**Background**
A hobby builder in a robotics club wants a new entry for the club's contests: a two-pound sumo robot with a wedge, built of studded bricks. Two robots meet on a flat, dark indoor ring with a white edge line, and each tries to push the other off. One robot is needed a year. The club has a bench workshop with hand tools, a small mill and lathe, a laser cutter and filament printers. Outside firms cast, mould, machine, print, bend sheet and populate circuit boards, and dealers sell spares for brick sets.

**Goals**
- Drive at 0.35 m/s or more, and give at least 10 N at the ring's surface with all driven wheels stalled.
- Get under a body whose lower edge is 4 mm above the ring.
- Withstand 9 N pushing back on the wedge while half of a two-pound opponent, 4.5 N, rests on it.
- Notice the white line before a wheel reaches it, and sense an opponent ahead.
- Fight ten bouts of 3 minutes on one set of cells.
- Allow cells, a wheel or a motor to be changed between bouts, by hand, within 15 minutes.

**Constraints**
- Mass at most 907 g, ready to run. Weight is grip, so it should come near that.
- At most 240 mm long, 200 mm wide and 165 mm high, leads included, to fit the carrying case.
- 9 V supply from replaceable cells; no remote control during a bout.
- It must mate with LEGO System and Technic elements: 8 mm pitch, studs 4.8 mm across, plates 3.2 mm and bricks 9.6 mm high, 4.8 mm pins and axles, and the two-core 9 V leads with 2 x 2 plugs.
- Dry indoor use at room temperature.

The designer's answer:

**What a push asks of the wheels**

At 907 g the robot weighs 8.9 N, so at a tyre friction of 1 it can hold about 9 N. I size the drive for the brief's 10 N, so the tyres then slip before the motors stall. I take bought 70 mm tyres: 10 N at a radius of 35 mm is 0.35 N m in all.

The geared 9 V motors of the brick system give 0.055 N m stalled and run at 340 rpm free. Two of them, one a side, would save weight. Even with the full 9 V and a gear mesh that passes 78 percent, they need a reduction of 0.35 / (2 x 0.055 x 0.78) = 4.1. That leaves 83 rpm, or 0.30 m/s, which is too slow. So each of four wheels gets its own motor.

I reckon that cells, diode, fuse and bridge leave a motor 77 percent of its voltage when all four stall. With 8 teeth driving 24, each wheel gets 0.055 x 0.77 x 3 x 0.78 = 0.099 N m, and the four push with 11.3 N. Running free at 94 percent of the voltage, the wheels turn at 107 rpm, or 0.39 m/s. Direct drive would be fast but would push with less than 5 N.

The robot steers by skidding. With the axles 80 mm apart, turning on the spot at a friction of 1 drags with about 8.6 N x 40 mm = 0.34 N m. The motors offer 11.3 N x 58 mm = 0.66 N m, of which the tyres can pass up to 0.50 N m.

**Getting four motors under a controller**

A motor is 32 mm square and 28.8 mm high. With its shaft at axle height, its case would lift the controller and all above it by 16 mm, to about 166 mm over the top lead. I hang each motor with its shaft 16 mm under the axle instead. That is five plates, and also the centre distance of 8 and 24 teeth at module 1. The controller then sits on the motors' studs, and the motors' seats clear the floor by 3.6 mm.

The frame is a ladder: two 16-stud beams as axle rails, joined by two rungs of doubled plates. The controller, 63.8 mm wide, lies between the rails with 0.2 mm a side. A wheel carried on the rail alone would wobble, since a 4.75 mm axle in a 4.95 mm bore only 6.2 mm long can tilt by almost 2 degrees. An outer beam 40 mm from the rail bears the axle's other end and cuts that to about 0.3 degrees. The gears run outside the rail, and the pinions reach a little way into the hollow rims.

**A wedge that can't tuck under**

A fixed wedge close to the floor would lift the front wheels at the first bump, so mine hangs on two pins, 44.6 mm up. Its studs point backwards into the arms and backing plates, so a push presses those joints together. The lowest studs skim the floor by 0.5 mm, and the front edge is 2.9 mm up. The slope is 42 degrees. A slope of 30 degrees from the same hinge would make the robot about 245 mm long.

A free hinge has its own trouble: a push on the lip swings it under the robot. At worst, 9 N acts 41.7 mm below the hinge and 4.5 N acts 59.3 mm ahead of it, together 642 N mm. A stud of each arm therefore rests on the bevelled nose of a front motor beam, with a lever of 26.4 mm about the hinge. The stops take 642 / 26.4 = 24 N between them. The hinge pins then hold about 15 N. Even if one pin takes it all, that is under 2 MPa on its slit section of 8.7 mm², and acetal stands over 50 MPa in shear.

The same load lifts the knuckles by about 14 N, which stud grip alone shouldn't have to hold. Two upright beams, pinned at top and bottom, lock the front tower's layers together. Short ones tie the rear motor beams to the rails.

**Pieces for one robot**

For one robot a mould or die never pays. Bricks, plates, beams, rims, large gears and housings are sintered in PA12, without draft. Nylon gives enough for studs to grip and for housings to snap. Printed sockets and cross holes have 0.04 mm of interference a side, and the printer's offset is trimmed first on a trial plate and hub. Beam holes are opened to 4.95 mm so that axles run dry in them.

The large gear sees 0.042 N m / 4 mm = 10.6 N at its teeth, spread over a face of 3.7 mm. Motors, pinions, axles, pins, bushes, tyres and leads are bought; small acetal teeth and slit pins need better edges than sintering gives. The window, keys and battery box button are printed in resin. Contacts are laser-cut from spring sheet and formed.

**Supply, sensing and leads**

Four stalled motors draw 4 x 0.34 x 0.77 = 1.05 A. That is too much for a 9 V block battery, so six lithium AA cells lie across the controller under a tray. Their steel fingers are bent 4 degrees further than drawn, to reach cells from 49.5 to 50.5 mm long. The board above has a 2 A fuse, three motor bridges and three sensor inputs. Each side's two motors share an output, and the front motors' plugs stack on the rear motors'.

Two light sensors look down from 4.4 mm above the floor, 51 mm ahead of the front tyres' contact. At 0.39 m/s and a friction of 0.5, stopping takes 0.39² / (2 x 4.9) = 16 mm, and a reading every 3 ms adds about 1 mm. The third sensor looks ahead from the top.

It stands on a battery box that feeds nothing. Its six cells are trim weight, 23 g each, so I can take some out at the scales. A steel bar sits lower but trims less easily, so it only makes up what the full box can't: without it the robot would weigh about 800 g. It is 62 mm of 30 x 5 flat, 73 g, glued to the studs of a 6 x 8 plate that hangs under both rungs. Should the glue let go, the bar stays caught between plate, rungs, rails and controller.

**Putting it together, and taking it apart**

Sensors, controller and box are built on the bench. The rails are joined first, and the steel bar goes up between their rungs on its plate. Then the motor units go under the rails. Tower, rear wall, axles, wheels and outer beams follow. Deck plates clamp the controller from above. Floor sensors, wedge, leads, platform and box come last.

A wheel comes off after its outer beam. A rear motor comes down with its beam once its wheel and the rear wall are off and its lock is pulled inwards. A front motor comes down with the tower standing, once its wheel is off and the pin between its beam and the tower's foot is pulled outwards by its bush; with a plain pin there, the tower would have to come apart first. For the cells, the platform, plugs and decks must come off, and then the controller is lifted out and its cover sprung off.

**Check against the brief**

- Speed: not shown yet. The 0.39 m/s is for free running with fresh cells; a rolling drag of 11.3 N x (1 - 0.35 / 0.39) = 1.2 N would bring it down to 0.35 m/s, so the drag is to be measured.
- Wheel force: met by calculation for the drive, 11.3 N stalled. At the ring it is missed at a friction of 1, where the tyres slip at about 8.6 N. It takes 10 / 8.6 = 1.16, to be measured; with less, grippier tyres are needed. At the motors' rated torque it is 5.9 N, so long pushes heat them until their thermistors cut in. How soon is to be tested, and the program must end a push before that. Speed and force fall with the cells' voltage, and both miss their targets below about 8 V. The drive's cells are therefore lithium ones, which hold their voltage far longer under load; each is about 8 g lighter than an ordinary one, which the steel bar makes up.
- Getting under 4 mm: to be tested. The front edge is low enough at 2.9 mm, but an edge 4 mm up meets the plates' hollow face just behind their rim. The skimming studs can catch on a ring joint. So the plates must get a thin, smooth facing, and the lip a bevel in place of its lowest studs.
- Load on the wedge: to be tested. The hinge pins hold by calculation, but the plates' bending and the stud grip that holds the motor beams up against the stops' push are untried. A push can bend the lip onto the floor, which takes weight off the tyres; if it sinks by its 0.5 mm, stiffer backing plates are needed. The slope is steep, and its ribbed face may catch an opponent's edge.
- White line: met by calculation when driving squarely at it. Missed in reverse, and at more than about 40 degrees from square, where a front wheel gets there first. All three inputs are taken, so the program must reverse only from a line that the front pair has just seen, and for 0.25 s at most, or about 0.1 m. The floor sensors must move out ahead of the front wheels' outer edges, and two more must look down behind the rear wheels. The front pair's mounts, past the wedge's arms and the motor beams, are still to be worked out; whether the rear pair can share the front pair's inputs is to be tested.
- Opponent ahead: missed for low robots, since the sensor looks out 139 mm up; to be tested for tall ones. It must come down to the front tower, just above the wedge's hinge; its seat there, and the lowest robot it sees, are still to be worked out.
- Ten bouts: to be tested. Thirty minutes at stall, 1.2 A with the electronics, would take 0.6 Ah.
- Changes within 15 minutes: no tools needed; the time is to be tested. Cells are slow, and a motor may well take longer. In that case the rear wall and decks must be regrouped to come off as one unit.
- Mass: estimated at 880 g with the steel bar and a full battery box, to be weighed. That leaves 27 g for the sensors behind the rear wheels and the wedge's facing; if they take more, the bar is sawn shorter. The box's cells sit high, which costs stability.
- Size: met as drawn, 214 x 176 mm, and about 150 mm high over the top lead, within 240 x 200 x 165 mm. The sensors behind the rear wheels, with mounts and leads, must fit in the 26 mm of length that is left; to be checked.
- 9 V from replaceable cells: met, with six of 1.5 V. No remote control: still open, since the program must be made to ignore the infrared link during a bout. The platform hides the display, so the routine is chosen before it goes on.
- Brick system: sizes met as drawn, with 8 mm pitch, 4.8 mm studs, and plates and bricks 3.2 and 9.6 mm high; the grip of printed studs is to be tested.
- Dry indoor use: met with open, unsealed housings.

**Still blind at the corners and behind**

The model that follows has none of the changes to the floor sensors, the forward sensor and the wedge that the list above asks for. They hold up its release.

design.py (build123d, millimetres) builds the pieces and their assembly, and ends with product, the parts list, where each made piece names the folder of its shop programs. Its other words: bodies: what moves as one, the first standing still; joins: how the copies of a body hold; joints: a tree, each at 0 in the pose drawn; stops: copies that meet at the end of a range; couples: gears, screws, belts and cables; rolls: how it runs on the floor; cables: drawn only; order: each copy with the way it comes from, and how far; show: about six seconds of the product at work; along: threaded on before the wire is fixed; carries: the load of its use; yearly: how many are made in a year; spec: the ratings, loads, sizes and flows of such a product; drives: what moves each axis. Part 1 of 2:

FILE: design.py
"""Two-pound sumo robot of studded bricks: four driven wheels, a hinged wedge, a controller and three light sensors.

x runs to the rear, y to the robot's right, z up; the origin lies on the floor under the controller's middle.
One robot is built, so no mould or die pays. Bricks, plates, beams, rims and housings are sintered in nylon and dyed; window, keys and
button are printed in resin; contacts are laser-cut. Motors, pinions, leads, tyres, axles, bushes and pins are bought.
"""

import math
from functools import cache

from build123d import *


# ---- LEGO System and Technic standard faces
PITCH, PLATE, BRICK, GAP = 8, 3.2, 9.6, 0.2
STUD_D, STUD_H, STUD_BORE, LEAD_IN = 4.8, 1.7, 2.8, 0.3
CLUTCH = 0.04  # interference a side at printed sockets and cross holes; each printer's offset is first trimmed on a trial plate and hub
GRIP, BUSH_GRIP = 0.02, 0.006  # the same at bought friction pins, and at bought bushes and pinions
WALL, ROOF = 1.5 + CLUTCH, 1.1
TUBE_D, TUBE_BORE, POST_D = 6.5 + 2 * CLUTCH, STUD_D - 2 * CLUTCH, 3.2 + 2 * CLUTCH
HOLE_D = 4.95  # Technic's 4.9, opened so that an axle runs in a printed hole
HOLE_Z, CBORE_D, CBORE_H = 5.8, 6.2, 0.8
BEAM_W, RECESS = PITCH - GAP, PLATE - ROOF
POCKET_W, POCKET_H = 1.4, 5.2  # coring between a beam's holes
POST_RIB = 1  # ties each post under a narrow piece to the walls
LIFTARM_W, NOSE_L, NOSE_BEVEL = 7.5, 0.7, 0.8
BLOCK_W, BLOCK_R, BLOCK_EDGE = 11, 5, 2
AXLE_D, AXLE_ARM, AXLE_L, AXLE_R, AXLE_NOSE = 4.75, 1.84, 7 * PITCH - GAP, 0.3, 0.4
PIN_D, PIN_BORE, COLLAR_D, COLLAR_H = 4.72, 2.9, 5.8, 0.7
BARB_D, BARB_W, BARB_Z, SLIT_W, SLIT_L = HOLE_D + 0.6, 2.6, 7.15, 1.2, 6.8
BUSH_D, BUSH_WAIST, BUSH_FLANGE, HALF_BUSH_L = 7.4, 6.6, 1.2, 3.8

# ---- Gears: shortened teeth, sizes in modules
PRESSURE_ANGLE, ADDENDUM, DEDENDUM, THINNING = 25, 0.9, 1.1, 0.1
MODULE, PINION_TEETH, GEAR_TEETH = 1, 8, 24
GEAR_FACE, GEAR_WEB, GEAR_RING_D, GEAR_HUB_D = 3.7, 1.7, 19, 7.2

# ---- Wheel 70 x 28
TYRE_D, WHEEL_W, TYRE_WALL, TYRE_SHOULDER, BEAD_W, BEAD_STRETCH = 70, 27.4, 2.6, 4.6, 1.6, 0.6
RIM_D, RIM_BORE, RIM_WAIST, RIM_WALL, RIM_LIP = 60, 56, 49.6, 1.3, 1.2
RIM_SEAT_D, RIM_FLARE = RIM_BORE + 2 * RIM_WALL, 9
SPOKE_W, SPOKE_PAIR, SPOKE_BACK, SPOKE_T = 2, 7, -2, 3
STAR_D, STAR_HOLLOW, STAR_SCOOP, DISC_D, DISC_T = 30, 8.5, 21.4, 26, 1.8
HUB_D = 7.4

# ---- LEGO geared 9 V motor, 4 x 4 studs
MOTOR_W, MOTOR_H, MOTOR_STEP, MOTOR_WALL = 4 * PITCH - GAP, 9 * PLATE, 7 * PLATE, 1.3
SHAFT_Z, SHAFT_END, BELLY_D = HOLE_Z + 2 * PLATE, 4 * PITCH - GAP / 2, 27.6
GROOVE_W, GROOVE_H, PAD_T = 3, 1.6, 1.2
JOURNAL_D, JOURNAL_L, JOURNAL_BOSS_D = 4.78, 10, 7.4
MOTOR_RATED, MOTOR_STALL, MOTOR_RPM = 0.022, 0.055, 340  # N m, and free speed at 9 V
FREE_SHARE, STALL_SHARE = 0.94, 0.77  # of the 9 V, what cells, diode, fuse and bridge leave a motor when all four run free, and when all stall
MESH_SHARE = 0.78  # of a motor's torque, what the dry outer mesh and its bearings pass to the wheel

# ---- Cells and contacts
CELL_D, CELL_L, CELL_PITCH, CELL_AXIS = 14.3, 50.3, 14.6, 8.75  # IEC LR6 (AA); its axis over the contacts' seat
CELL_PIP_D, CELL_PIP_H = 5.1, 1.2
STRIP_T, STRIP_R, FINGER_W, FOOT_BACK, FOOT_L = 0.3, 1.2, 6, 2.5, 4
FINGER_LEAN, FINGER_L, FINGER_FLARE, FINGER_TIP, PRELOAD = 100, 7, 55, 4, 0.3
FINGER_FREE = 4  # degrees that a finger is bent further than drawn: it presses on cells from 49.5 to 50.5 long
FINGER_BENDS, FINGER_ROOT = [(FINGER_LEAN, FINGER_L), (-FINGER_FLARE, FINGER_TIP)], 2
KNEE = FOOT_L + (2 * STRIP_R + STRIP_T) * math.sin(math.radians(FINGER_LEAN)) + FINGER_L * math.cos(math.radians(FINGER_LEAN)) - STRIP_R - STRIP_T
FINGER_STOP, STOP_H = FOOT_L + STRIP_R + STRIP_T + GAP, 10  # the wall that catches a finger in a knock: from the peg, and how high
PEG_D, PEG_HOLE, STAKE_D, STAKE_H, RIB_T = 1.8, 2, 2.8, 0.9, 1.2
CHEEK_X, CHEEK_Y, CHEEK_H = FINGER_W / 2 + 0.3 + RIB_T / 2, KNEE + PRELOAD - CELL_PIP_H + 0.15, 8  # only a plus pip reaches the finger between them
SIGN_L, SIGN_W, SIGN_H, SIGN_BACK = 3.5, 0.9, 0.3, 5.2  # raised plus and minus, behind the contacts' pegs
CATCH_H, CATCH_L, CATCH_RAMP, CATCH_RIM, PLAY = 0.4, 5, 1.1, 1.1, 0.15  # a barb's ledge lies CATCH_RIM behind the rim that passes over it

# ---- LEGO 9 V connector on 2 x 2 studs: each row is a pole, and each stud shows a metal tongue on one side
# A tab on a pole strip is its turn about the connector's middle, its place along the edge, its width, where it leaves the flat, and its bends
POLE_INNER, POLE_OUTER, POLE_R, POLE_PEGS = 1.25, 5.4, 0.6, [(-1.5, 3.5), (1.5, 3.5)]
TONGUE_FACE, TONGUE_W, NOTCH = 6.3, 2, (5.35, 6.45)
TONGUES = [(turn, PITCH / 2, TONGUE_W, TONGUE_FACE - POLE_R - STRIP_T, [(90, 1.4), (45, 0.45)]) for turn in (0, 90)]
TAG_X, TAG_W, TAG_L = 4.2, 2.4, 1.4
SOLDER_TAG = 180, -TAG_X, TAG_W, -POLE_INNER, [(-90, TAG_L)]
TAG_END = TAG_X, POLE_INNER - POLE_R - STRIP_T / 2, -STRIP_T - POLE_R - TAG_L

# ---- Plug of a LEGO 9 V lead, 2 x 2 studs: it goes on in any quarter turn, and another stacks on it
PLUG_W, PLUG_H, LEAD_D, WIRE_D = 2 * PITCH - GAP, 2 * PLATE, 1.5, 0.6
LEAF_FACE, LEAF_ROOT, LEAF_TIP, LEAF_ARM = TONGUE_FACE - PRELOAD, (-1.2, 2.5), 5.2, 1.5
LEAF = 0, sum(LEAF_ROOT) / 2, LEAF_ROOT[1] - LEAF_ROOT[0], LEAF_FACE - POLE_R, [(-90, PLUG_H - ROOF - STRIP_T - POLE_R - GAP)]
COMB_W, TOOTH_L, TOOTH_DEPTH, TOOTH_PITCH = 7, 0.7, 0.6, 2.3
COMB = 180, 0, COMB_W, -POLE_INNER, [(-90, TOOTH_L)]
PLUG_LEAD_Z, LEAD_SLOT, LEAD_PINCH = PLUG_H - ROOF - STRIP_T - LEAD_D / 2, 2 * LEAD_D + GAP, 0.4

# ---- Controller, 12 x 8 studs
RCX_L, RCX_W, RCX_H, RCX_SEAM, RCX_ROOF = 12 * PITCH - GAP, 8 * PITCH - GAP, 4 * BRICK, 21, 1.3
RCX_TOP = RCX_H - RCX_SEAM
BEVEL_X, BEVEL_Y, BEVEL_H = 32, 24, 2.5
SOCKET_X, SOCKET_Z, SOCKET_D = 16, HOLE_Z + 8 * PLATE, 7.2  # Technic pin holes in the sides
SOCKET_L, SOCKET_RELIEF = BEAM_W - CBORE_H, 1.3  # as in a beam, a pin's barbs click out behind the bore
INPUT_X, OUTPUT_X, PORT_YS = -24, 16, (-16, 0, 16)
PORTS = [(x, y) for x in (INPUT_X, OUTPUT_X) for y in PORT_YS]
KEYS = {"View": (-7.5, -24), "Power": (2.5, -24), "Program": (-7.5, 24), "Run": (2.5, 24)}
KEY_D, KEY_PROUD, KEY_EDGE = 6, 2.2, 0.8
KEY_BODY_D, KEY_GUIDE_L, KEY_POST_D, KEY_SKIN, KEY_TRAVEL, KEY_SKIRT_Z = 7.6, 6, 2.4, 1, 0.5, 0.7
SWITCH_H = 1.6  # Omron B3U-1000P, over its plunger
WINDOW_W, WINDOW_FLANGE, WINDOW_PEGS = 46, 9, [(-42, -16), (-42, 16)]
LCD_X, LCD_Z, LCD_SIZE, LCD_VIEW = -4.5, 33.9, (20, 36, 2.8), (14, 32)
LCD_PINS, LCD_HOLE_D = [(LCD_X + LCD_SIZE[0] / 2 + 1.3, y) for y in range(-11, 12, 2)], 0.9
LCD_POSTS, LCD_POST_D, LCD_POST_HOLE = [(-12, -16), (-12, 16)], 2.4, 3
BAY_Z = PLATE + CELL_D / 2 + CELL_AXIS + 0.3  # underside of the cell tray
TRAY_T, TRAY_BAND, DIVIDER_L, DIVIDER_H = 1.3, (18.5, 23), 24, 5.5
TRAY_RIB_T, TRAY_RIB_H, TRAY_RIB_PITCH = 2, 3.2, 18  # ribs across the tray, against the spread of the cells' contacts
TRAY_LIFT = 0.3  # the tray's barbs stand this much low, since the cells' contacts lift its edges
RCX_CATCH = 28, RCX_W / 2 - WALL, RCX_SEAM, -1
CELL_XS = [(k - 2.5) * CELL_PITCH for k in range(6)]
CONTACT_Y = CELL_L / 2 - PRELOAD - KNEE
RCX_FEET = [(fingers, (k * CELL_PITCH, s * CONTACT_Y)) for fingers, s, ks in ((2, 1, (-2, 0, 2)), (2, -1, (-1, 1)), (1, -1, (-2.5, 2.5))) for k in ks]
BOARD_SIZE, BOARD_Z, BOARD_R = (86, 58, 1.6), 24.4, 2
BOARD_TOP = BOARD_Z + BOARD_SIZE[2]
LEG_SLOPE, LEG_FREE, PORT_PAD_Y, PORT_PAD_D, PORT_PAD_HOLE = 55, 8, 7, 3.4, 0.6  # a port's legs spring onto pads of the board, bent further than drawn
LEG_ARC = Vector(math.sin(math.radians(LEG_SLOPE)), 1 - math.cos(math.radians(LEG_SLOPE))) * (2 * POLE_R + STRIP_T)
LEG_L = (RCX_H - RCX_ROOF - BOARD_TOP - STRIP_T - LEG_ARC.Y) / math.sin(math.radians(LEG_SLOPE))
SPRING_LEG = 180, -TAG_X, TAG_W, -POLE_INNER, [(-LEG_SLOPE, LEG_L), (LEG_SLOPE + 30, 0.8)]
PORT_STAKE = 2 * POLE_INNER - GAP, 2 * POLE_INNER, 4.6  # headed pegs hold a port's two strips against their legs' spring; one post swells between them, and is headed over both
PORT_PADS = {(x, y): [(x + k * TAG_X, y - k * PORT_PAD_Y) for k in (1, -1)] for x, y in PORTS}
BEEPER, SOUND_HOLE_D = (-37.3, 23.4), 2
SOUND_HOLES = [(BEEPER[0] + k * 3, BEEPER[1] + 3.2) for k in (-1, 0, 1)]
SCREWS, SCREW_D, SCREW_L = [(x * 32, y * 16) for x in (-1, 1) for y in (-1, 1)], 2.2, 13
SCREW_PILOT, SCREW_CLEAR, BOSS_D = 1.75, 2.4, 4.6
SUPPLY_PADS, WIRE_HOLE_D = [(x, -CONTACT_Y - 2.8) for x in (CELL_XS[0], CELL_XS[-1])], 1.4
WIRE_HOLES = [(x + math.copysign(2, x), y) for x, y in SUPPLY_PADS]

# ---- Light sensor, 4 x 2 studs
SENSOR_L, SENSOR_W, SENSOR_WALL, LIP_H, LIP_T = 4 * PITCH - GAP, 2 * PITCH - GAP, 1.25, 2.8, 1.2
SENSOR_CATCH = 7, SENSOR_W / 2 - SENSOR_WALL, PLATE, 1
EYE_Y, EYE_Z, EYE_D, EYE_BACK, LED_L, LED_LEGS = 2.6, 7.7, 3, -11, 5.2, 2.54
SENSOR_BOARD, SENSOR_BOARD_Z = (24, 10.3, 1), PLATE + LEAD_D
SENSOR_PEGS, SENSOR_PADS_X, SENSOR_PAD_Y, LED_LEGS_X = [(-6, 0), (6.5, 0)], 10.3, 0.9, -9.3
SENSOR_POSTS = [(x + 1, y) for x, y in SENSOR_PEGS]  # behind the pegs, so that the board's parts pass as it slides forward

# ---- Battery box, 14 x 4 studs
BOX_L, BOX_W, BOX_H, BOX_WALL = 14 * PITCH - GAP, 4 * PITCH - GAP, 11 * PLATE, 1.25
BUTTON_X, BUTTON_SIZE, BUTTON_PROUD, BUTTON_TRAVEL, WELL_H = 24, (14, 22, 4.3), 2.5, 1, 4.2
SWITCH_SIZE, SWITCH_LEG_Y, SWITCH_LEG_D, PLUNGER_D = (10, 10, 2.8), 4, 1.2, 4
BOX_PORT, BOX_CATCH = (PITCH, 0), (46, BOX_W / 2 - BOX_WALL, 0, 1)
FUSE_SIZE, FUSE_AT, FUSE_Z, HOLD_DOWN_XS = (24, 5, 1), (-20, 9.5), 29, (-39, -8, 8, 39)
FUSE_PEGS = [(FUSE_AT[0] + k * 8, FUSE_AT[1]) for k in (-1, 1)]
UPPER_CELL = CELL_AXIS + math.sqrt(CELL_D**2 - (CELL_PITCH / 2) ** 2)
BOX_CONTACT_X = CELL_L - PRELOAD - KNEE
BASE_FEET = [(2, (-BOX_CONTACT_X, 0)), (1, (BOX_CONTACT_X, -CELL_PITCH / 2)), (1, (BOX_CONTACT_X, CELL_PITCH / 2))]
BOX_ROWS = [(-CELL_PITCH / 2, CELL_AXIS, -1), (CELL_PITCH / 2, CELL_AXIS, 1), (0, UPPER_CELL, -1)]  # y, z, and the way of the plus end
GUIDE_H, GUIDE_T, GUIDE_END, CELL_FLOAT = 16.5, 1.4, BOX_L / 2 - BOX_WALL - 0.45, 0.5  # ribs that keep the upper cells between their fingers' flares
CONTACTS = {1: "Cell terminal", 2: "Cell link"}  # by their number of fingers

# ---- The robot
AXLE_Z, WHEEL_X, WHEEL_Y = TYRE_D / 2, 40, 58
INNER_Y, RAIL_Y, OUTER_Y = 28, 36, 76
TOWER_X, LOCK_X, HINGE_X, TOP_SENSOR_X = 56, 64, -80, -48
RUNG_X, MOTOR_Y = 20, 16
BAR_SIZE = 30, 62, 5  # trim weight, sawn from steel flat
WEDGE_ANGLE, WEDGE_REACH, WEDGE_LIFT = 42.25, 9 * PITCH, 136

UP = (Align.CENTER, Align.CENTER, Align.MIN)
DOWN = (Align.CENTER, Align.CENTER, Align.MAX)
SUB = Mode.SUBTRACT


# ======== Sketches that several pieces share


def oblong(length, width, z=0, at=(0, 0), plane=Plane.XY):
    with BuildSketch(plane.offset(z)) as sketch:
        with Locations(at):
            Rectangle(length, width)
    return sketch.sketch


def discs(d, places=((0, 0),), z=0, plane=Plane.XY):
    with BuildSketch(plane.offset(z)) as sketch:
        with Locations(*places):
            Circle(d / 2)
    return sketch.sketch


def grid(nx, ny, at=(0, 0)):
    """Places on the stud pitch, centred on a point."""
    return [(at[0] + (i - (nx - 1) / 2) * PITCH, at[1] + (j - (ny - 1) / 2) * PITCH) for i in range(nx) for j in range(ny)]


def studs(places, z):
    with BuildPart() as part:
        with Locations(*[(x, y, z) for x, y in places]):
            Cylinder(STUD_D / 2, STUD_H, align=UP)
        chamfer(part.edges().group_by(Axis.Z)[-1], LEAD_IN)
    return part.part


def cross(z=0, less=0):
    """Section of the Technic cross axle; a hole for it is `less` smaller all round."""
    with BuildSketch(Plane.XY.offset(z)) as sketch:
        Rectangle(PITCH, AXLE_ARM - 2 * less)
        Rectangle(AXLE_ARM - 2 * less, PITCH)
        Circle(AXLE_D / 2 - less, mode=Mode.INTERSECT)
        fillet(sketch.vertices().filter_by(lambda v: math.hypot(v.X, v.Y) > AXLE_ARM and abs(v.X * v.Y) > 1), AXLE_R)
    return sketch.sketch


def cross_bar(start, end):
    """A length of cross axle, with a nose at each end."""
    thin, thick, nose = AXLE_D / 2 - AXLE_NOSE, AXLE_D / 2 + AXLE_NOSE, 2 * AXLE_NOSE
    with BuildPart() as part:
        revolve(turned((0, start), (thin, start), (thick, start + nose), (thick, end - nose), (thin, end), (0, end)), Axis.Z)
        extrude(cross(start), amount=end - start, mode=Mode.INTERSECT)
    return part.part


def cross_hole(z, length, both=False, grip=CLUTCH):
    """A hole for the axle; its mouth, or both, is ramped at the arms' tips, and at their flanks to turn the axle into line."""
    mouth, wide, narrow = AXLE_ARM - 2 * grip + 2 * LEAD_IN, AXLE_D / 2 + GAP / 2, AXLE_D / 2 - GAP / 2
    with BuildPart() as hole:
        for start, way in [(z, 1), (z + length, -1)][:1 + both]:
            with BuildPart():
                for size in ((PITCH, mouth), (mouth, PITCH)):
                    extrude(oblong(*size, start), amount=way * LEAD_IN, taper=45)
                revolve(turned((0, start), (wide, start), (narrow, start + 2 * way * LEAD_IN), (0, start + 2 * way * LEAD_IN)), Axis.Z, mode=Mode.INTERSECT)
        extrude(cross(z, grip), amount=length)
    return hole.part


def teeth(count, module):
    """Involute wheel with one tooth on +x."""
    pitch_r, angle = count * module / 2, math.radians(PRESSURE_ANGLE)
    base, root, tip = pitch_r * math.cos(angle), pitch_r - DEDENDUM * module, pitch_r + ADDENDUM * module

    def flank(r, side):
        roll = math.acos(min(base / r, 1))
        half = (math.pi / 2 - THINNING) / count + math.tan(angle) - angle - math.tan(roll) + roll
        return r * math.cos(half), side * r * math.sin(half)

    start = max(base, root - 0.1 * module)
    radii = [start + (tip - start) * k / 3 for k in range(4)]
    with BuildSketch() as sketch:
        with BuildLine():
            for side in (1, -1):
                Spline([flank(r, side) for r in radii])
            Line(flank(tip, 1), flank(tip, -1))
            Polyline(flank(start, 1), (0, 0), flank(start, -1))
        tooth = make_face(mode=Mode.PRIVATE)
        Circle(root)
        with PolarLocations(0, count):
            add(tooth)
    return sketch.sketch


def turned(*corners):
    """Half section about z, from (radius, z) corners."""
    with BuildSketch(Plane.XZ) as sketch:
        with BuildLine():
            Polyline(*corners, close=True)
        make_face()
    return sketch.sketch


def foot_peg(d, fingers, at=(0, 0), z=0, turn=0):
    """Section of what holds a contact's foot: a peg under one finger, a blade under two."""
    with BuildSketch(Plane.XY.offset(z)) as sketch:
        with Locations(at):
            if fingers == 2:
                SlotCenterToCenter(CELL_PITCH, d, rotation=turn)
            else:
                Circle(d / 2)
    return sketch.sketch


def stakes(feet, z, way, staked, turn=0, sizes=(PEG_D, PEG_HOLE, STAKE_D)):
    """Pegs and blades through the feet of contacts. They are printed plain; staked, they swell to fill their holes and get heads."""
    with BuildPart() as pegs:
        for fingers, at in feet:
            plain, shank = (foot_peg(d, fingers, at, z, turn) for d in sizes[:2])
            head = foot_peg(sizes[2], fingers, at, z + way * STRIP_T, turn)
            if staked:
                extrude(shank, amount=way * STRIP_T)
                extrude(head, amount=way * STAKE_H)
            else:
                extrude(plain, amount=way * (STRIP_T * shank.area + STAKE_H * head.area) / plain.area)
    return pegs.part


def pole_notches(ports, ceiling):
    """A slot through the roof and through the side of each stud of a connector, for its tongue."""
    with BuildPart() as slots:
        with BuildSketch(Plane.XY.offset(ceiling)), Locations(*ports), PolarLocations(0, 4), Locations((PITCH / 2, sum(NOTCH) / 2)):
            Rectangle(TONGUE_W + GAP, NOTCH[1] - NOTCH[0])
        extrude(amount=PLATE)
    return slots.part


def pole_pegs(ports):
    return [(x + k * u, y + k * v) for x, y in ports for k in (1, -1) for u, v in POLE_PEGS]


def pole_stakes(ports, ceiling, staked):
    return stakes([(1, at) for at in pole_pegs(ports)], ceiling, -1, staked)


def cheek(x, back, high=CHEEK_H):
    """A rib beside a plus finger, drawn as the contact is; it stops a cell's can, and is ramped to let it in."""
    with BuildPart() as rib:
        extrude(oblong(RIB_T, back - CHEEK_Y, at=(x, (back + CHEEK_Y) / 2)), amount=high)
        chamfer(rib.edges().group_by(Axis.Z)[-1].sort_by(Axis.Y)[0], CELL_PIP_H)
    return rib.part


def signs(plus, minus, z):
    with BuildSketch(Plane.XY.offset(z)) as sketch:
        with Locations(*plus, *minus):
            Rectangle(SIGN_L, SIGN_W)
        with Locations(*plus):
            Rectangle(SIGN_W, SIGN_L)
    return sketch.sketch


def catches(x, wall, rim, way, grooves=False):
    """Four barbs on a lip, or their grooves inside the long walls that slide over it; the walls rise `way` from their rim, and a thumb springs them off.

    A groove leaves play behind its barb's ledge, so that the barb drops in before the rim seats.
    """
    ledge, root, tip = rim + way * CATCH_RIM, wall - PLAY, wall + CATCH_H
    if grooves:
        corners = [(y, ledge + way * z) for y, z in ((root, -PLAY), (tip + PLAY / 3, -PLAY), (tip + PLAY / 3, CATCH_RAMP + PLAY), (root, CATCH_RAMP + PLAY))]
    else:
        corners = [(y, ledge + way * z) for y, z in ((root, 0), (tip, 0), (tip, GAP), (root, CATCH_RAMP))]
    with BuildPart() as part:
        with BuildSketch(Plane.YZ.offset(x)):
            with BuildLine():
                Polyline(*corners, close=True)
            make_face()
        extrude(amount=CATCH_L / 2 + 2 * GAP * grooves, both=True)
        mirror(about=Plane.YZ)
        mirror(about=Plane.XZ)
    return part.part


# ======== Bricks, plates and beams


def ribbed_posts(n, high):
    """The posts between the n stud places under a narrow piece."""
    with BuildPart() as part:
        with BuildSketch(), GridLocations(PITCH, PITCH, n - 1, 1):
            Circle(POST_D / 2)
            Rectangle(POST_RIB, BEAM_W - WALL)
        extrude(amount=high)
    return part.part


@cache
def brick(nx, ny, height=PLATE, studded=True):
    """A brick or plate, nx studs along x; underneath, its walls and tubes grip the studs below."""
    length, width, deep = nx * PITCH - GAP, ny * PITCH - GAP, height - ROOF
    with BuildPart() as part:
        extrude(oblong(length, width), amount=height)
        extrude(oblong(length - 2 * WALL, width - 2 * WALL), amount=deep, mode=SUB)
        if ny == 1:
            add(ribbed_posts(nx, deep))
        else:
            with GridLocations(PITCH, PITCH, nx - 1, ny - 1):
                Cylinder(TUBE_D / 2, deep, align=UP)
                Cylinder(TUBE_BORE / 2, deep, align=UP, mode=SUB)
        if studded:
            add(studs(grid(nx, ny), height))
    return part.part


def pin_holes(xs):
    """Technic pin holes across a beam, counterbored on both sides."""
    holes = [(x, HOLE_Z) for x in xs]
    with BuildPart() as bores:
        extrude(discs(HOLE_D, holes, plane=Plane.XZ), amount=PITCH / 2, both=True)
        for side in (1, -1):
            extrude(discs(CBORE_D, holes, side * BEAM_W / 2, Plane.XZ), amount=-side * CBORE_H)
    return bores.part


@cache
def technic_brick(n):
    """A beam of n hollow studs, with a pin hole between each two."""
    length = n * PITCH - GAP
    with BuildPart() as part:
        extrude(oblong(length, BEAM_W), amount=BRICK)
        extrude(oblong(length - 2 * WALL, BEAM_W - 2 * WALL), amount=RECESS, mode=SUB)
        add(ribbed_posts(n, RECESS))
        pockets = [face for at in grid(n, 1) for face in oblong(POCKET_W, BEAM_W - 2 * WALL, RECESS, at).faces()]
        extrude(pockets, amount=POCKET_H, mode=SUB)
        add(studs(grid(n, 1), BRICK))
        extrude(discs(STUD_BORE, grid(n, 1), BRICK), amount=STUD_H, mode=SUB)
        add(pin_holes([x for x, _ in grid(n - 1, 1)]), mode=SUB)
    return part.part


def liftarm(n):
    """A studless beam of n holes, which locks a stack of bricks together."""
    with BuildPart() as part:
        with BuildSketch():
            SlotCenterToCenter((n - 1) * PITCH, LIFTARM_W)
        extrude(amount=BEAM_W / 2, both=True)
        extrude(discs(HOLE_D, grid(n, 1)), amount=BEAM_W / 2, both=True, mode=SUB)
        for side in (1, -1):
            extrude(discs(CBORE_D, grid(n, 1), side * BEAM_W / 2), amount=-side * CBORE_H, mode=SUB)
    return part.part


KNUCKLE_X, KNUCKLE_R = -1.5 * PITCH, BRICK - HOLE_Z


def make_hinge_brick():
    """A beam of three studs that ends in a round knuckle for the wedge's pin."""
    with BuildPart() as part:
        extrude(discs(2 * KNUCKLE_R, [(KNUCKLE_X, HOLE_Z)], plane=Plane.XZ), amount=BEAM_W / 2, both=True)
        split(bisect_by=Plane.YZ.offset(KNUCKLE_X + GAP / 2), keep=Keep.BOTTOM)
        add(technic_brick(3))
        add(pin_holes([KNUCKLE_X]), mode=SUB)
    return part.part


def make_stop_beam():
    """A front motor beam."""
    with BuildPart() as part:
        add(technic_brick(10))
        extrude(part.faces().sort_by(Axis.X)[0], amount=NOSE_L)
        chamfer(part.edges().filter_by(Axis.Y).group_by(Axis.X)[0].sort_by(Axis.Z)[-1], NOSE_BEVEL)
    return part.part


def make_round_block():
    """A rounded block, one brick high, that hangs over the left knuckle from a foot on the two studs behind it."""
    length, front = 2 * PITCH - GAP, 1.5 * PITCH
    with BuildPart() as part:
        with BuildSketch(Plane.XY.offset(-PLATE)):
            with Locations((0, front - BLOCK_W / 2)):
                RectangleRounded(length, BLOCK_W, BLOCK_R)
        extrude(amount=BRICK)
        fillet(part.edges().group_by(Axis.Z)[-1], BLOCK_EDGE)
        extrude(oblong(2 * PITCH, PITCH + GAP), amount=-PLATE, mode=SUB)  # room for the beam and for the knuckle
        extrude(oblong(PITCH + GAP, 2 * (KNUCKLE_R + GAP), at=(-PITCH / 2, PITCH / 2)), amount=-PLATE, mode=SUB)
        extrude(oblong(length - 2 * WALL, BEAM_W - 2 * WALL), amount=RECESS, mode=SUB)
        add(brick(2, 1, studded=False))
    return part.part


def make_technic_brick_1x2():
    return technic_brick(2)


def make_technic_brick_1x4():
    return technic_brick(4)


def make_technic_brick_1x6():
    return technic_brick(6)


def make_technic_brick_1x7():
    return technic_brick(7)


def make_technic_brick_1x8():
    return technic_brick(8)


def make_technic_brick_1x10():
    return technic_brick(10)


def make_technic_brick_1x14():
    return technic_brick(14)


def make_technic_brick_1x16():
    return technic_brick(16)


def make_brick_2x2():
    return brick(2, 2, BRICK)


def make_brick_2x8():
    return brick(8, 2, BRICK)


def make_plate_1x2():
    return brick(2, 1)


def make_plate_1x4():
    return brick(4, 1)


def make_plate_1x8():
    return brick(8, 1)


def make_plate_1x10():
    return brick(10, 1)


def make_plate_2x2():
    return brick(2, 2)


def make_plate_2x4():
    return brick(4, 2)


def make_plate_2x6():
    return brick(6, 2)


def make_plate_2x8():
    return brick(8, 2)


def make_plate_4x6():
    return brick(6, 4)


def make_plate_4x8():
    return brick(8, 4)


def make_plate_6x8():
    return brick(8, 6)


def make_plate_6x10():
    return brick(10, 6)


def make_liftarm_1x3():
    return liftarm(3)


def make_liftarm_1x7():
    return liftarm(7)


def make_steel_bar():
    with BuildPart() as part:
        extrude(oblong(*BAR_SIZE[:2]), amount=BAR_SIZE[2])
    return part.part


# ======== Pins, axles, gears and wheels


@cache
def pin_end(d, collar=COLLAR_D):
    """From the collar up: a slit tube whose two barbs click into a beam's far counterbore, and are ramped to pull out again."""
    end, crest = PITCH - GAP / 2, BARB_Z + 0.3
    with BuildPart() as part:
        revolve(turned((PIN_BORE / 2, BARB_Z), (PIN_D / 2, BARB_Z), (BARB_D / 2, crest), (PIN_D / 2, end), (PIN_BORE / 2, end)), Axis.Z)
        extrude(oblong(PITCH, BARB_W), amount=PITCH, mode=Mode.INTERSECT)
        revolve(turned((PIN_BORE / 2, 0), (collar / 2, 0), (collar / 2, COLLAR_H), (d / 2, COLLAR_H), (d / 2, BARB_Z),
                       (PIN_D / 2 - 0.1, end), (PIN_BORE / 2, end)), Axis.Z)
        with Locations((0, 0, end)):
            Box(SLIT_W, PITCH, SLIT_L, align=DOWN, mode=SUB)
    return part.part


def double_pin(d):
    with BuildPart() as part:
        add(pin_end(d))
        mirror(about=Plane.XY)
    return part.part


def make_pin():
    return double_pin(PIN_D)


def make_friction_pin():
    return double_pin(HOLE_D + 2 * GRIP)


def make_pull_pin():
    """A friction pin through two beams, pulled out by the bush on its end; a waist in place of the collar lets it pass the first beam."""
    d = HOLE_D + 2 * GRIP
    with BuildPart() as part:
        add(Pos(0, 0, PITCH) * pin_end(d, PIN_D))
        revolve(turned((0, -BEAM_W), (BUSH_D / 2, -BEAM_W), (BUSH_D / 2, 0), (d / 2, 0), (d / 2, PITCH), (0, PITCH)), Axis.Z)
    return part.part


def make_half_pin():
    with BuildPart() as part:
        add(pin_end(PIN_D))
        add(Rot(180, 0, 0) * studs([(0, 0)], 0))
        Cylinder(PIN_BORE / 2, STUD_H, align=DOWN, mode=SUB)
    return part.part


def make_axle():
    return cross_bar(0, AXLE_L)


def bush(length):
    r, waist = BUSH_D / 2, BUSH_WAIST / 2
    with BuildPart() as part:
        revolve(turned((0, 0), (r, 0), (r, BUSH_FLANGE), (waist, BUSH_FLANGE + r - waist), (waist, length - BUSH_FLANGE - r + waist),
                       (r, length - BUSH_FLANGE), (r, length), (0, length)), Axis.Z)
        add(cross_hole(0, length, both=True, grip=BUSH_GRIP), mode=SUB)
    return part.part


def make_bush():
    return bush(BEAM_W)


def make_half_bush():
    return bush(HALF_BUSH_L)


def make_gear_8():
    with BuildPart() as part:
        extrude(teeth(PINION_TEETH, MODULE), amount=BEAM_W)
        add(cross_hole(0, BEAM_W, grip=BUSH_GRIP), mode=SUB)
    return part.part


def make_gear_24():
    with BuildPart() as part:
        extrude(teeth(GEAR_TEETH, MODULE), amount=GEAR_FACE)
        extrude(discs(GEAR_RING_D, z=GEAR_WEB), amount=GEAR_FACE, mode=SUB)
        extrude(discs(GEAR_HUB_D, z=GEAR_WEB), amount=BEAM_W - GEAR_WEB)
        with PolarLocations((GEAR_RING_D + GEAR_HUB_D) / 4, 4, 45):
            Cylinder(STUD_BORE / 2, GEAR_WEB, align=UP, mode=SUB)
        add(cross_hole(0, BEAM_W), mode=SUB)
    return part.part


def make_rim():
    """A deep barrel, open to +z, with three pairs of spokes on a three-lobed centre."""
    edge, lip, seat, bore, waist = WHEEL_W / 2, RIM_D / 2, RIM_SEAT_D / 2, RIM_BORE / 2, RIM_WAIST / 2
    front = SPOKE_BACK + SPOKE_T
    with BuildPart() as part:
        revolve(turned((bore, edge), (lip, edge), (lip, edge - RIM_LIP), (seat, edge - RIM_LIP), (seat, RIM_FLARE), (waist + RIM_WALL, front - 0.4),
                       (waist + RIM_WALL, SPOKE_BACK + 0.4), (seat, 0.4 - RIM_FLARE), (seat, RIM_LIP - edge), (lip, RIM_LIP - edge), (lip, -edge),
                       (bore, -edge), (bore, -RIM_FLARE), (waist, SPOKE_BACK), (waist, front), (bore, RIM_FLARE + 0.4)), Axis.Z)
        with BuildSketch(Plane.XY.offset(SPOKE_BACK)):
            Circle(STAR_D / 2)
            with PolarLocations(STAR_HOLLOW + STAR_SCOOP, 3, 60):
                Circle(STAR_SCOOP - 0.05, mode=SUB)
            with PolarLocations(waist / 2, 3), GridLocations(0, SPOKE_PAIR, 1, 2):
                Rectangle(waist + 0.6, SPOKE_W)
        extrude(amount=SPOKE_T)
        extrude(discs(DISC_D, z=SPOKE_BACK), amount=DISC_T)
        extrude(discs(HUB_D, z=SPOKE_BACK), amount=BEAM_W)
        add(cross_hole(SPOKE_BACK, BEAM_W), mode=SUB)
    return part.part


def make_tyre():
    """A hollow low-profile tyre, whose beads are stretched onto the rim between its lips."""
    edge, tread, lip, seat = WHEEL_W / 2, TYRE_D / 2, RIM_D / 2, RIM_SEAT_D / 2 - BEAD_STRETCH
    bead = edge - RIM_LIP
    half = [(tread, edge), (lip, edge), (lip, bead), (seat, bead), (seat, bead - BEAD_W), (tread - TYRE_WALL, bead - BEAD_W)]
    with BuildPart() as part:
        with BuildSketch(Plane.XZ) as section:
            with BuildLine():
                Polyline(*half, *[(r, -z) for r, z in reversed(half)], close=True)
            make_face()
            fillet(section.vertices().filter_by_position(Axis.X, tread, tread + 1), TYRE_SHOULDER)
            fillet(section.vertices().filter_by(lambda v: abs(v.X - tread + TYRE_WALL) < 0.01), TYRE_SHOULDER - TYRE_WALL)
        revolve(axis=Axis.Z)
    return part.part


# ======== Bought geared motor. The case's shaft points to +y; the shaft is drawn on SHAFT, along its own z

SHAFT = Plane((0, 0, SHAFT_Z), x_dir=(-1, 0, 0), z_dir=(0, 1, 0))
MOTOR_PORT, MOTOR_FRONT = (0, PITCH), MOTOR_W / 2 - MOTOR_WALL


def make_motor_case():
    """A stepped, studded case with a connector on its low half."""
    half, inside, ceiling = MOTOR_W / 2, MOTOR_W - 2 * MOTOR_WALL, MOTOR_STEP - PAD_T
    with BuildPart() as part:
        extrude(discs(BELLY_D, z=-half, plane=SHAFT), amount=half)
        split(bisect_by=Plane.XY, keep=Keep.BOTTOM)
        extrude(oblong(MOTOR_W, MOTOR_W), amount=MOTOR_STEP)
        extrude(oblong(MOTOR_W, PLUG_W, MOTOR_STEP, (0, -PITCH)), amount=MOTOR_H - MOTOR_STEP)
        extrude(oblong(GROOVE_W, 2 * MOTOR_W, MOTOR_H), amount=-GROOVE_H, mode=SUB)
        extrude(oblong(inside, inside, PLATE), amount=ceiling - PLATE, mode=SUB)
        extrude(oblong(inside, PLUG_W - 2 * MOTOR_WALL, MOTOR_WALL, (0, -PITCH)), amount=MOTOR_H - GROOVE_H - ROOF - MOTOR_WALL, mode=SUB)
        extrude(oblong(MOTOR_W - 2 * WALL, PLUG_W - 2 * WALL, at=MOTOR_PORT), amount=RECESS, mode=SUB)
        extrude(discs(TUBE_D, grid(3, 1, MOTOR_PORT)), amount=RECESS)
        extrude(discs(TUBE_BORE, grid(3, 1, MOTOR_PORT)), amount=RECESS, mode=SUB)
        add(studs(grid(4, 2, (0, -PITCH)), MOTOR_H))
        add(studs(grid(4, 2, MOTOR_PORT), MOTOR_STEP))
        add(pole_notches([MOTOR_PORT], ceiling), mode=SUB)
        add(pole_stakes([MOTOR_PORT], ceiling, True))
        extrude(discs(JOURNAL_BOSS_D, z=half, plane=SHAFT), amount=-JOURNAL_L)
        extrude(discs(HOLE_D, z=half, plane=SHAFT), amount=-JOURNAL_L, mode=SUB)
        extrude(discs(CBORE_D, z=MOTOR_FRONT, plane=SHAFT), amount=-COLLAR_H - GAP, mode=SUB)
    return part.part


def make_motor_shaft():
    half = MOTOR_W / 2
    with BuildPart() as part:
        add(cross_bar(MOTOR_FRONT, SHAFT_END))
        extrude(discs(JOURNAL_D, z=half), amount=-JOURNAL_L)
        extrude(discs(COLLAR_D, z=MOTOR_FRONT - GAP / 2), amount=-COLLAR_H)
    return part.part


def make_motor_contact():
    return pole_strip()


# ======== Cells, contacts and plugs


def make_cell():
    with BuildPart() as part:
        Cylinder(CELL_D / 2, CELL_L - CELL_PIP_H, align=UP)
        chamfer(part.edges().filter_by(GeomType.CIRCLE), 0.4)
        Cylinder(CELL_PIP_D / 2, CELL_L, align=UP)
    return part.part


def bent_strip(thick, back, foot, radius, *legs):
    """Section across x of a strip that lies on z = 0 and is bent up at +y; each leg is a bend's angle and the straight after it."""
    with BuildSketch(Plane.YZ) as sketch:
        with BuildLine():
            run = Line((-back, thick / 2), (foot, thick / 2))
            for angle, length in legs:
                arc = JernArc(run @ 1, run % 1, radius + thick / 2, angle)
                run = Line(arc @ 1, arc @ 1 + (arc % 1) * length)
        trace(line_width=thick)
    return sketch.sketch


def cell_contact(fingers):
    """A staked foot, with a sprung finger for each cell."""
    width = (fingers - 1) * CELL_PITCH + FINGER_W
    with BuildPart() as part:
        extrude(bent_strip(STRIP_T, FOOT_BACK, FOOT_L, STRIP_R, *FINGER_BENDS), amount=width / 2, both=True, dir=(1, 0, 0))
        if fingers == 2:
            extrude(oblong(CELL_PITCH - FINGER_W, 2 * FOOT_L, at=(0, FINGER_ROOT + FOOT_L)), amount=CELL_D, mode=SUB)
        extrude(foot_peg(PEG_HOLE, fingers), amount=STRIP_T, mode=SUB)
    return part.part


def make_cell_link():
    return cell_contact(2)


def make_cell_terminal():
    return cell_contact(1)


def tab(turn, x, width, foot, legs):
    with BuildPart() as part:
        extrude(Rot(0, 0, turn) * Pos(x) * bent_strip(STRIP_T, 1 - foot, foot, POLE_R, *legs), amount=width / 2, both=True)
    return part.part


def pole_strip(*tabs):
    """One pole of a connector: a foot that is staked under the roof, and a tongue up into each of two studs."""
    with BuildPart() as part:
        extrude(oblong(2 * POLE_OUTER, POLE_OUTER - POLE_INNER, at=(0, (POLE_OUTER + POLE_INNER) / 2)), amount=STRIP_T)
        for sizes in (*TONGUES, *tabs):
            add(tab(*sizes))
        extrude(discs(PEG_HOLE, POLE_PEGS), amount=STRIP_T, mode=SUB)
    return part.part


def make_port_strip():
    return pole_strip(SPRING_LEG)


def make_pad_strip():
    """Its wire is soldered to the tag before the strip goes into the plastic."""
    return pole_strip(SOLDER_TAG)


TOOTH_LINE = [(-COMB_W / 2, TOOTH_DEPTH), *[(k * TOOTH_PITCH + x, depth) for k in (-1, 0, 1) for x, depth in ((-0.6, TOOTH_DEPTH), (-0.1, 0), (0.1, 0), (0.6, TOOTH_DEPTH))],
              (COMB_W / 2, TOOTH_DEPTH)]


def make_plug_contact():
    """Three teeth pierce one core of the lead; the leaf's arm springs onto the tongue of a stud below."""
    tip, hem = -POLE_R - TOOTH_L, GAP + STRIP_T + ROOF - PLUG_H
    with BuildPart() as part:
        add(pole_strip(LEAF, COMB))
        extrude(oblong(LEAF_TIP - LEAF_ROOT[1], STRIP_T, hem, ((LEAF_TIP + LEAF_ROOT[1]) / 2, LEAF_FACE + STRIP_T / 2)), amount=LEAF_ARM)
        with BuildSketch(Plane.XZ):
            with BuildLine():
                Polyline(*[(x, tip + depth) for x, depth in TOOTH_LINE], (COMB_W / 2, tip - 1), (-COMB_W / 2, tip - 1), close=True)
            make_face()
        extrude(amount=POLE_INNER, both=True, mode=SUB)
    return part.part


def rim_slot(width, high, x, z=0):
    """A notch through an end wall."""
    with BuildPart() as slot:
        extrude(oblong(4, width, z, (x, 0)), amount=high)
    return slot.part


PLUG_FLOOR = PLUG_LEAD_Z - LEAD_D / 2
WINDOW_SLOT = WINDOW_W + 2 * PLAY, RCX_TOP - RCX_ROOF, -RCX_L / 2, RCX_SEAM
SENSOR_SLOT = LEAD_SLOT, LEAD_D + 0.1, SENSOR_L / 2, PLATE


def make_plug():
    """Bought on its lead: a socket underneath, and over it a room in which the contacts pierce the cores. A rib pinches the lead where it leaves."""
    inside, ceiling = PLUG_W - 2 * WALL, PLUG_H - ROOF
    with BuildPart() as part:
        extrude(oblong(PLUG_W, PLUG_W), amount=PLUG_H)
        extrude(oblong(inside, inside), amount=RECESS, mode=SUB)
        extrude(oblong(inside, inside, PLUG_FLOOR), amount=ceiling - PLUG_FLOOR, mode=SUB)
        for side in (1, -1):  # room for a contact's leaf to spring back
            at = side * (LEAF_ROOT[0] + LEAF_TIP) / 2, side * TONGUE_FACE
            extrude(oblong(LEAF_TIP - LEAF_ROOT[0] + 2 * GAP, 1.1, at=at), amount=ceiling, mode=SUB)
        add(rim_slot(LEAD_SLOT, LEAD_D + 0.1, PLUG_W / 2, PLUG_FLOOR), mode=SUB)
        extrude(oblong(1, LEAD_SLOT, PLUG_FLOOR, (PLUG_W / 2 - WALL / 2, 0)), amount=LEAD_PINCH)
        extrude(discs(TUBE_D), amount=RECESS)
        extrude(discs(TUBE_BORE), amount=RECESS, mode=SUB)
        add(studs(grid(2, 2), PLUG_H))
        add(pole_notches([(0, 0)], ceiling), mode=SUB)
        add(pole_stakes([(0, 0)], ceiling, True))
    return part.part


# ======== Controller; its housing, window and display share one origin, the middle of its underside


def bevels(lower=0):
    """Section of the slopes along both sides of the controller's ends."""
    rate, out = BEVEL_H / (RCX_W / 2 - BEVEL_Y), RCX_W / 2 + 1
    with BuildSketch(Plane.YZ) as sketch:
        with BuildLine():
            Polyline((BEVEL_Y - 1, RCX_H + rate - lower), (out, RCX_H - (out - BEVEL_Y) * rate - lower), (out, RCX_H + rate), close=True)
        make_face()
        mirror(about=Plane.YZ)
    return sketch.sketch


def make_controller_top(staked=True):
    ceiling, side = RCX_H - RCX_ROOF, RCX_W / 2
    sockets = [(-SOCKET_X, SOCKET_Z), (SOCKET_X, SOCKET_Z)]
    with BuildPart() as part:
        extrude(oblong(RCX_L, RCX_W, RCX_SEAM), amount=RCX_TOP)
        with BuildPart(mode=SUB):
            extrude(oblong(RCX_L - 2 * WALL, RCX_W - 2 * WALL, RCX_SEAM), amount=RCX_TOP - RCX_ROOF)
            for end in (1, -1):
                extrude(Pos(end * (BEVEL_X - WALL)) * bevels(RCX_ROOF + 0.1), amount=RCX_L, dir=(end, 0, 0), mode=SUB)
        for end in (1, -1):
            extrude(Pos(end * BEVEL_X) * bevels(), amount=RCX_L, dir=(end, 0, 0), mode=SUB)
        for way in (1, -1):
            for x, z in sockets:  # a web carries each socket up to the roof; a rib screens the board behind it
                extrude(oblong(SOCKET_D + 0.1, SOCKET_L - 0.5, ceiling, (x, -way * (side - (SOCKET_L + 0.5) / 2))), amount=z - ceiling)
                extrude(oblong(HOLE_D, ROOF, ceiling, (x, -way * (side - SOCKET_L - SOCKET_RELIEF - ROOF / 2))), amount=z - HOLE_D / 2 - ceiling)
            extrude(discs(SOCKET_D, sockets, way * (side - 0.6), Plane.XZ), amount=-way * (SOCKET_L - 0.7))
            extrude(discs(HOLE_D, sockets, way * side, Plane.XZ), amount=-way * SOCKET_L, mode=SUB)
            extrude(discs(CBORE_D, sockets, way * side, Plane.XZ), amount=-way * CBORE_H, mode=SUB)
        add(rim_slot(*WINDOW_SLOT), mode=SUB)
        extrude(discs(PEG_D, WINDOW_PEGS, ceiling), amount=-2 * RCX_ROOF)
        extrude(discs(BOSS_D, SCREWS, ceiling), amount=BOARD_TOP - ceiling)
        extrude(discs(SCREW_PILOT, SCREWS, BOARD_TOP), amount=ceiling - BOARD_TOP - 1, mode=SUB)
        add(studs(grid(4, 6, (INPUT_X - PITCH, 0)) + grid(5, 6, (OUTPUT_X + 1.5 * PITCH, 0)), RCX_H))
        add(pole_notches(PORTS, ceiling), mode=SUB)
        add(pole_stakes(PORTS, ceiling, staked))
        add(stakes([(1, at) for at in PORTS], ceiling, -1, staked, sizes=PORT_STAKE))
        extrude(discs(KEY_BODY_D + 2 * GAP + 2 * KEY_SKIN, KEYS.values(), ceiling), amount=-KEY_GUIDE_L)
        extrude(discs(KEY_BODY_D + 2 * GAP, KEYS.values(), ceiling), amount=-KEY_GUIDE_L, mode=SUB)
        extrude(discs(KEY_D + 2 * GAP, KEYS.values(), ceiling), amount=RCX_ROOF, mode=SUB)
        extrude(discs(SOUND_HOLE_D, SOUND_HOLES, RCX_H), amount=-PITCH / 2, mode=SUB)
        extrude(oblong(*LCD_VIEW, ceiling, (LCD_X - 1.25, 0)), amount=RCX_ROOF, mode=SUB)
    return part.part


def make_controller_cover():
    """The dark tub that closes the cell bay; its underside takes studs."""
    with BuildPart() as part:
        extrude(oblong(RCX_L, RCX_W, RCX_SEAM), amount=-RCX_SEAM)
        extrude(oblong(RCX_L - 2 * WALL, RCX_W - 2 * WALL, RCX_SEAM), amount=PLATE - RCX_SEAM, mode=SUB)
        add(catches(*RCX_CATCH, grooves=True), mode=SUB)
        extrude(oblong(RCX_L - 2 * WALL, RCX_W - 2 * WALL), amount=RECESS, mode=SUB)
        extrude(discs(TUBE_D, grid(11, 7)), amount=RECESS)
        extrude(discs(TUBE_BORE, grid(11, 7)), amount=RECESS, mode=SUB)
    return part.part


def make_controller_tray(staked=True):
    """The cells lie under it and the board stands on it; its band locates the top, and the cover clicks onto it."""
    length, width, deck = RCX_L - 2 * WALL - 2 * GAP, RCX_W - 2 * WALL - 2 * PLAY, BAY_Z + TRAY_T
    with BuildPart() as part:
        extrude(oblong(length, width, TRAY_BAND[0]), amount=TRAY_BAND[1] - TRAY_BAND[0])
        extrude(oblong(length - 2 * TRAY_T, width - 2 * TRAY_T, deck), amount=PITCH, mode=SUB)
        extrude(oblong(length - 2 * TRAY_T, width - 2 * TRAY_T, BAY_Z), amount=-PITCH, mode=SUB)
        add(Pos(0, 0, -TRAY_LIFT) * catches(*RCX_CATCH))
        with Locations((0, 0, deck)), GridLocations(TRAY_RIB_PITCH, 0, 4, 1):
            Box(TRAY_RIB_T, width - TRAY_T, TRAY_RIB_H, align=UP)
        for k in range(-3, 4):
            extrude(oblong(RIB_T, DIVIDER_L, BAY_Z, (k * CELL_PITCH, 0)), amount=-DIVIDER_H)
        for side in (1, -1):
            extrude(oblong(6 * CELL_PITCH, RIB_T, BAY_Z, (0, side * 10)), amount=CELL_D / 2 + GAP - CELL_AXIS)
            extrude(oblong(5.7 * CELL_PITCH, RIB_T, BAY_Z, (0, side * (CONTACT_Y + FINGER_STOP + RIB_T / 2))), amount=-STOP_H)
        for k, x in enumerate(CELL_XS):
            for at in (-CHEEK_X, CHEEK_X):
                add(Pos(x, (-1) ** k * CONTACT_Y, BAY_Z) * Rot(0, 0, 180 * k) * Rot(0, 180, 0) * cheek(at, FINGER_STOP + RIB_T / 2))
        ends = [[(x, way * (-1) ** k * (CONTACT_Y - SIGN_BACK)) for k, x in enumerate(CELL_XS)] for way in (1, -1)]
        extrude(signs(*ends, BAY_Z), amount=-SIGN_H)
        add(stakes(RCX_FEET, BAY_Z, -1, staked))
        extrude(discs(BOSS_D, SCREWS, deck), amount=BOARD_Z - deck)
        extrude(discs(LCD_POST_D, LCD_POSTS, deck), amount=LCD_Z - 0.1 - deck)  # under the display's free edge
        extrude(discs(SCREW_CLEAR, SCREWS, BAY_Z), amount=PITCH, mode=SUB)
        extrude(discs(WIRE_HOLE_D, WIRE_HOLES, BAY_Z), amount=TRAY_T, mode=SUB)
    return part.part


def make_controller_window():
    """Dark filter for the infrared link. Its flange sits on two pegs under the roof; its ribs and the cover's rim keep it there, with a little play."""
    middle, ceiling, sill = (WINDOW_FLANGE - RCX_L) / 2, RCX_H - RCX_ROOF, RCX_SEAM + 2 * PLAY
    flange = ceiling - RCX_ROOF
    with BuildPart() as part:
        extrude(oblong(WINDOW_FLANGE, WINDOW_W, sill, (middle, 0)), amount=ceiling - sill)
        extrude(oblong(WINDOW_FLANGE, 2 * WINDOW_W, sill, (middle + WALL - 0.1, 0)), amount=flange - sill, mode=SUB)
        for _, y in WINDOW_PEGS:
            extrude(oblong(2.4, WALL, flange, (2.1 - RCX_L / 2, y)), amount=TRAY_BAND[1] + 2 * PLAY - flange)
        extrude(discs(PEG_HOLE, WINDOW_PEGS, RCX_H), amount=-PITCH, mode=SUB)
    return part.part


def make_key():
    """A key slides in a guide under the roof. Its post bottoms on the switch, which springs it back; its skirt meets the board only under a hard push."""
    body, head, post = KEY_BODY_D / 2, KEY_D / 2, KEY_POST_D / 2
    shoulder, top, hollow = RCX_H - RCX_ROOF - BOARD_TOP, RCX_H + KEY_PROUD - BOARD_TOP, 2 * SWITCH_H
    with BuildPart() as part:
        revolve(turned((0, SWITCH_H + GAP), (post, SWITCH_H + GAP), (post, hollow), (body - KEY_SKIN, hollow), (body - KEY_SKIN, KEY_SKIRT_Z), (body, KEY_SKIRT_Z),
                       (body, shoulder), (head, shoulder), (head, top), (0, top)), Axis.Z)
        fillet(part.edges().sort_by(Axis.Z)[-1], KEY_EDGE)
    return part.part


def make_main_board():
    with BuildPart() as part:
        with BuildSketch():
            RectangleRounded(*BOARD_SIZE[:2], BOARD_R)
        extrude(amount=BOARD_SIZE[2])
        for d, places in ((SCREW_CLEAR, SCREWS), (PORT_PAD_HOLE, sum(PORT_PADS.values(), [])), (LCD_HOLE_D, LCD_PINS), (LCD_POST_HOLE, LCD_POSTS)):
            extrude(discs(d, places), amount=BOARD_SIZE[2], mode=SUB)
    return part.part


def make_display():
    """Bought: segment glass on twelve clip-on pins."""
    with BuildPart() as part:
        extrude(oblong(*LCD_SIZE[:2], LCD_Z, (LCD_X, 0)), amount=LCD_SIZE[2])
        for x, y in LCD_PINS:
            extrude(oblong(2, 0.6, LCD_Z, (x - 0.85, y)), amount=1.3)
            extrude(oblong(0.3, 0.6, LCD_Z, (x, y)), amount=BOARD_Z - 0.8 - LCD_Z)
    return part.part


def make_screw():
    r = SCREW_D / 2
    with BuildPart() as part:
        revolve(turned((0, -SCREW_L), (0.2, -SCREW_L), (r, 1.76 - SCREW_L), (r, 0), (2.1, 0), (2.1, 1.06), (1.4, 1.83), (0, 1.83)), Axis.Z)
    return part.part


# ======== Light sensor; it looks along -x

EYES = [(EYE_Y, EYE_Z), (-EYE_Y, EYE_Z)]
LED_HOLES, LED_HOLE_D = [(LED_LEGS_X, y + k * LED_LEGS / 2) for y, _ in EYES for k in (1, -1)], 0.9

def make_sensor_shell():
    ceiling = PLATE + BRICK - ROOF
    with BuildPart() as part:
        extrude(oblong(SENSOR_L, SENSOR_W, PLATE), amount=BRICK)
        extrude(oblong(SENSOR_L - 2 * SENSOR_WALL, SENSOR_W - 2 * SENSOR_WALL, PLATE), amount=BRICK - ROOF, mode=SUB)
        add(studs(grid(4, 2), PLATE + BRICK))
        add(catches(*SENSOR_CATCH, grooves=True), mode=SUB)
        extrude(discs(PEG_D + 1, SENSOR_POSTS, ceiling), amount=SENSOR_BOARD_Z + SENSOR_BOARD[2] + PLAY - ceiling)  # they hold the board on its pegs
        extrude(discs(EYE_D + 0.3, EYES, -SENSOR_L / 2, Plane.YZ), amount=2 * WALL, mode=SUB)
        add(rim_slot(*SENSOR_SLOT), mode=SUB)
    return part.part


def make_sensor_base():
    length, width = SENSOR_L - 2 * SENSOR_WALL - 2 * PLAY, SENSOR_W - 2 * SENSOR_WALL - 2 * PLAY
    with BuildPart() as part:
        add(brick(4, 2, studded=False))
        extrude(oblong(length, width, PLATE), amount=LIP_H)
        extrude(oblong(length - 2 * WALL, width - 2 * LIP_T, PLATE), amount=LIP_H, mode=SUB)
        add(catches(*SENSOR_CATCH))
        extrude(oblong(PITCH, LEAD_SLOT, PLATE, (SENSOR_L / 2, 0)), amount=LIP_H, mode=SUB)
        extrude(discs(PEG_D + 1, SENSOR_PEGS, PLATE), amount=SENSOR_BOARD_Z - PLATE)
        extrude(discs(PEG_D, SENSOR_PEGS, SENSOR_BOARD_Z), amount=SENSOR_BOARD[2])
        extrude(oblong(1, LEAD_SLOT - GAP, PLATE, (SENSOR_L / 2 - SENSOR_WALL / 2, 0)), amount=LEAD_PINCH + PLAY)  # pinches the lead in the shell's slot
    return part.part


def make_sensor_board():
    with BuildPart() as part:
        extrude(oblong(*SENSOR_BOARD[:2]), amount=SENSOR_BOARD[2])
        for d, places in ((PEG_HOLE, SENSOR_PEGS), (LED_HOLE_D, LED_HOLES)):
            extrude(discs(d, places), amount=SENSOR_BOARD[2], mode=SUB)
    return part.part


def make_eye():
    """Bought: the 3 mm case of the LED and of the phototransistor, its legs bent down into the board."""
    back = Plane.YZ.offset(EYE_BACK)
    with BuildPart() as part:
        extrude(discs(EYE_D, plane=back), amount=-LED_L)
        fillet(part.edges().sort_by(Axis.X)[0], EYE_D / 2 - 0.1)
        extrude(discs(EYE_D + 0.8, plane=back), amount=-1)
        for y in (LED_LEGS / 2, -LED_LEGS / 2):
            extrude(oblong(0.5, 0.5, at=(y, 0), plane=back), amount=LED_LEGS_X - EYE_BACK + 0.25)
            extrude(oblong(0.5, 0.5, at=(LED_LEGS_X, y)), amount=SENSOR_BOARD_Z - 0.6 - EYE_Z)
    return part.part


# ======== Battery box; shell, button and switch have their origin on the base's top

WELL_FLOOR = BOX_H - WELL_H
PLUNGER_TOP = BOX_H + BUTTON_PROUD - RIB_T
SWITCH_LEGS = [(BUTTON_X, -SWITCH_LEG_Y), (BUTTON_X, SWITCH_LEG_Y)]


def make_box_shell(staked=True):
    ceiling, well, seat = BOX_H - BOX_WALL, [size + 0.6 for size in BUTTON_SIZE[:2]], UPPER_CELL + CELL_AXIS
    ends = [(-BOX_CONTACT_X, 0), (BOX_CONTACT_X, 0)]
    with BuildPart() as part:
        extrude(oblong(BOX_L, BOX_W), amount=BOX_H)
        fillet(part.edges().filter_by(lambda edge: edge.length > BOX_H - 1 and abs(edge.center().Z - BOX_H / 2) < 1), 0.8)
        extrude(oblong(BOX_L - 2 * BOX_WALL, BOX_W - 2 * BOX_WALL), amount=ceiling, mode=SUB)
        extrude(oblong(well[0] + 2 * RIB_T, well[1] + 2 * RIB_T, ceiling, (BUTTON_X, 0)), amount=WELL_FLOOR - RIB_T - ceiling)
        extrude(oblong(*well, BOX_H, (BUTTON_X, 0)), amount=-WELL_H, mode=SUB)
        extrude(discs(SWITCH_LEG_D + GAP, SWITCH_LEGS, WELL_FLOOR), amount=-RIB_T, mode=SUB)
        extrude(discs(PEG_D + 1.4, ends, ceiling), amount=seat - ceiling)
        add(stakes([(1, at) for at in ends], seat, -1, staked))
        for end in (1, -1):  # a seat over the upper contact's foot, and a stop behind its finger
            extrude(oblong(2 * FOOT_L, RIB_T, ceiling, (end * (BOX_CONTACT_X + FOOT_L), 0)), amount=seat - ceiling)
            extrude(oblong(3.4, GUIDE_T, ceiling, (end * (BOX_CONTACT_X + FINGER_STOP + 1.7), 0)), amount=seat - STOP_H - ceiling)
        extrude(discs(PEG_D + 1.4, FUSE_PEGS, ceiling), amount=FUSE_Z - ceiling)  # the fuse hangs by its straps, clear of the walls
        add(stakes([(1, at) for at in FUSE_PEGS], FUSE_Z, -1, staked))
        for x in HOLD_DOWN_XS:  # ribs over the upper cells
            extrude(oblong(4, RIB_T, ceiling, (x, 0)), amount=UPPER_CELL + CELL_D / 2 + 0.5 - ceiling)
        add(catches(*BOX_CATCH, grooves=True), mode=SUB)
        add(studs([at for at in grid(14, 4) if abs(at[0] - BUTTON_X) > PITCH], BOX_H))
        add(pole_notches([BOX_PORT], ceiling), mode=SUB)
        add(pole_stakes([BOX_PORT], ceiling, staked))
    return part.part
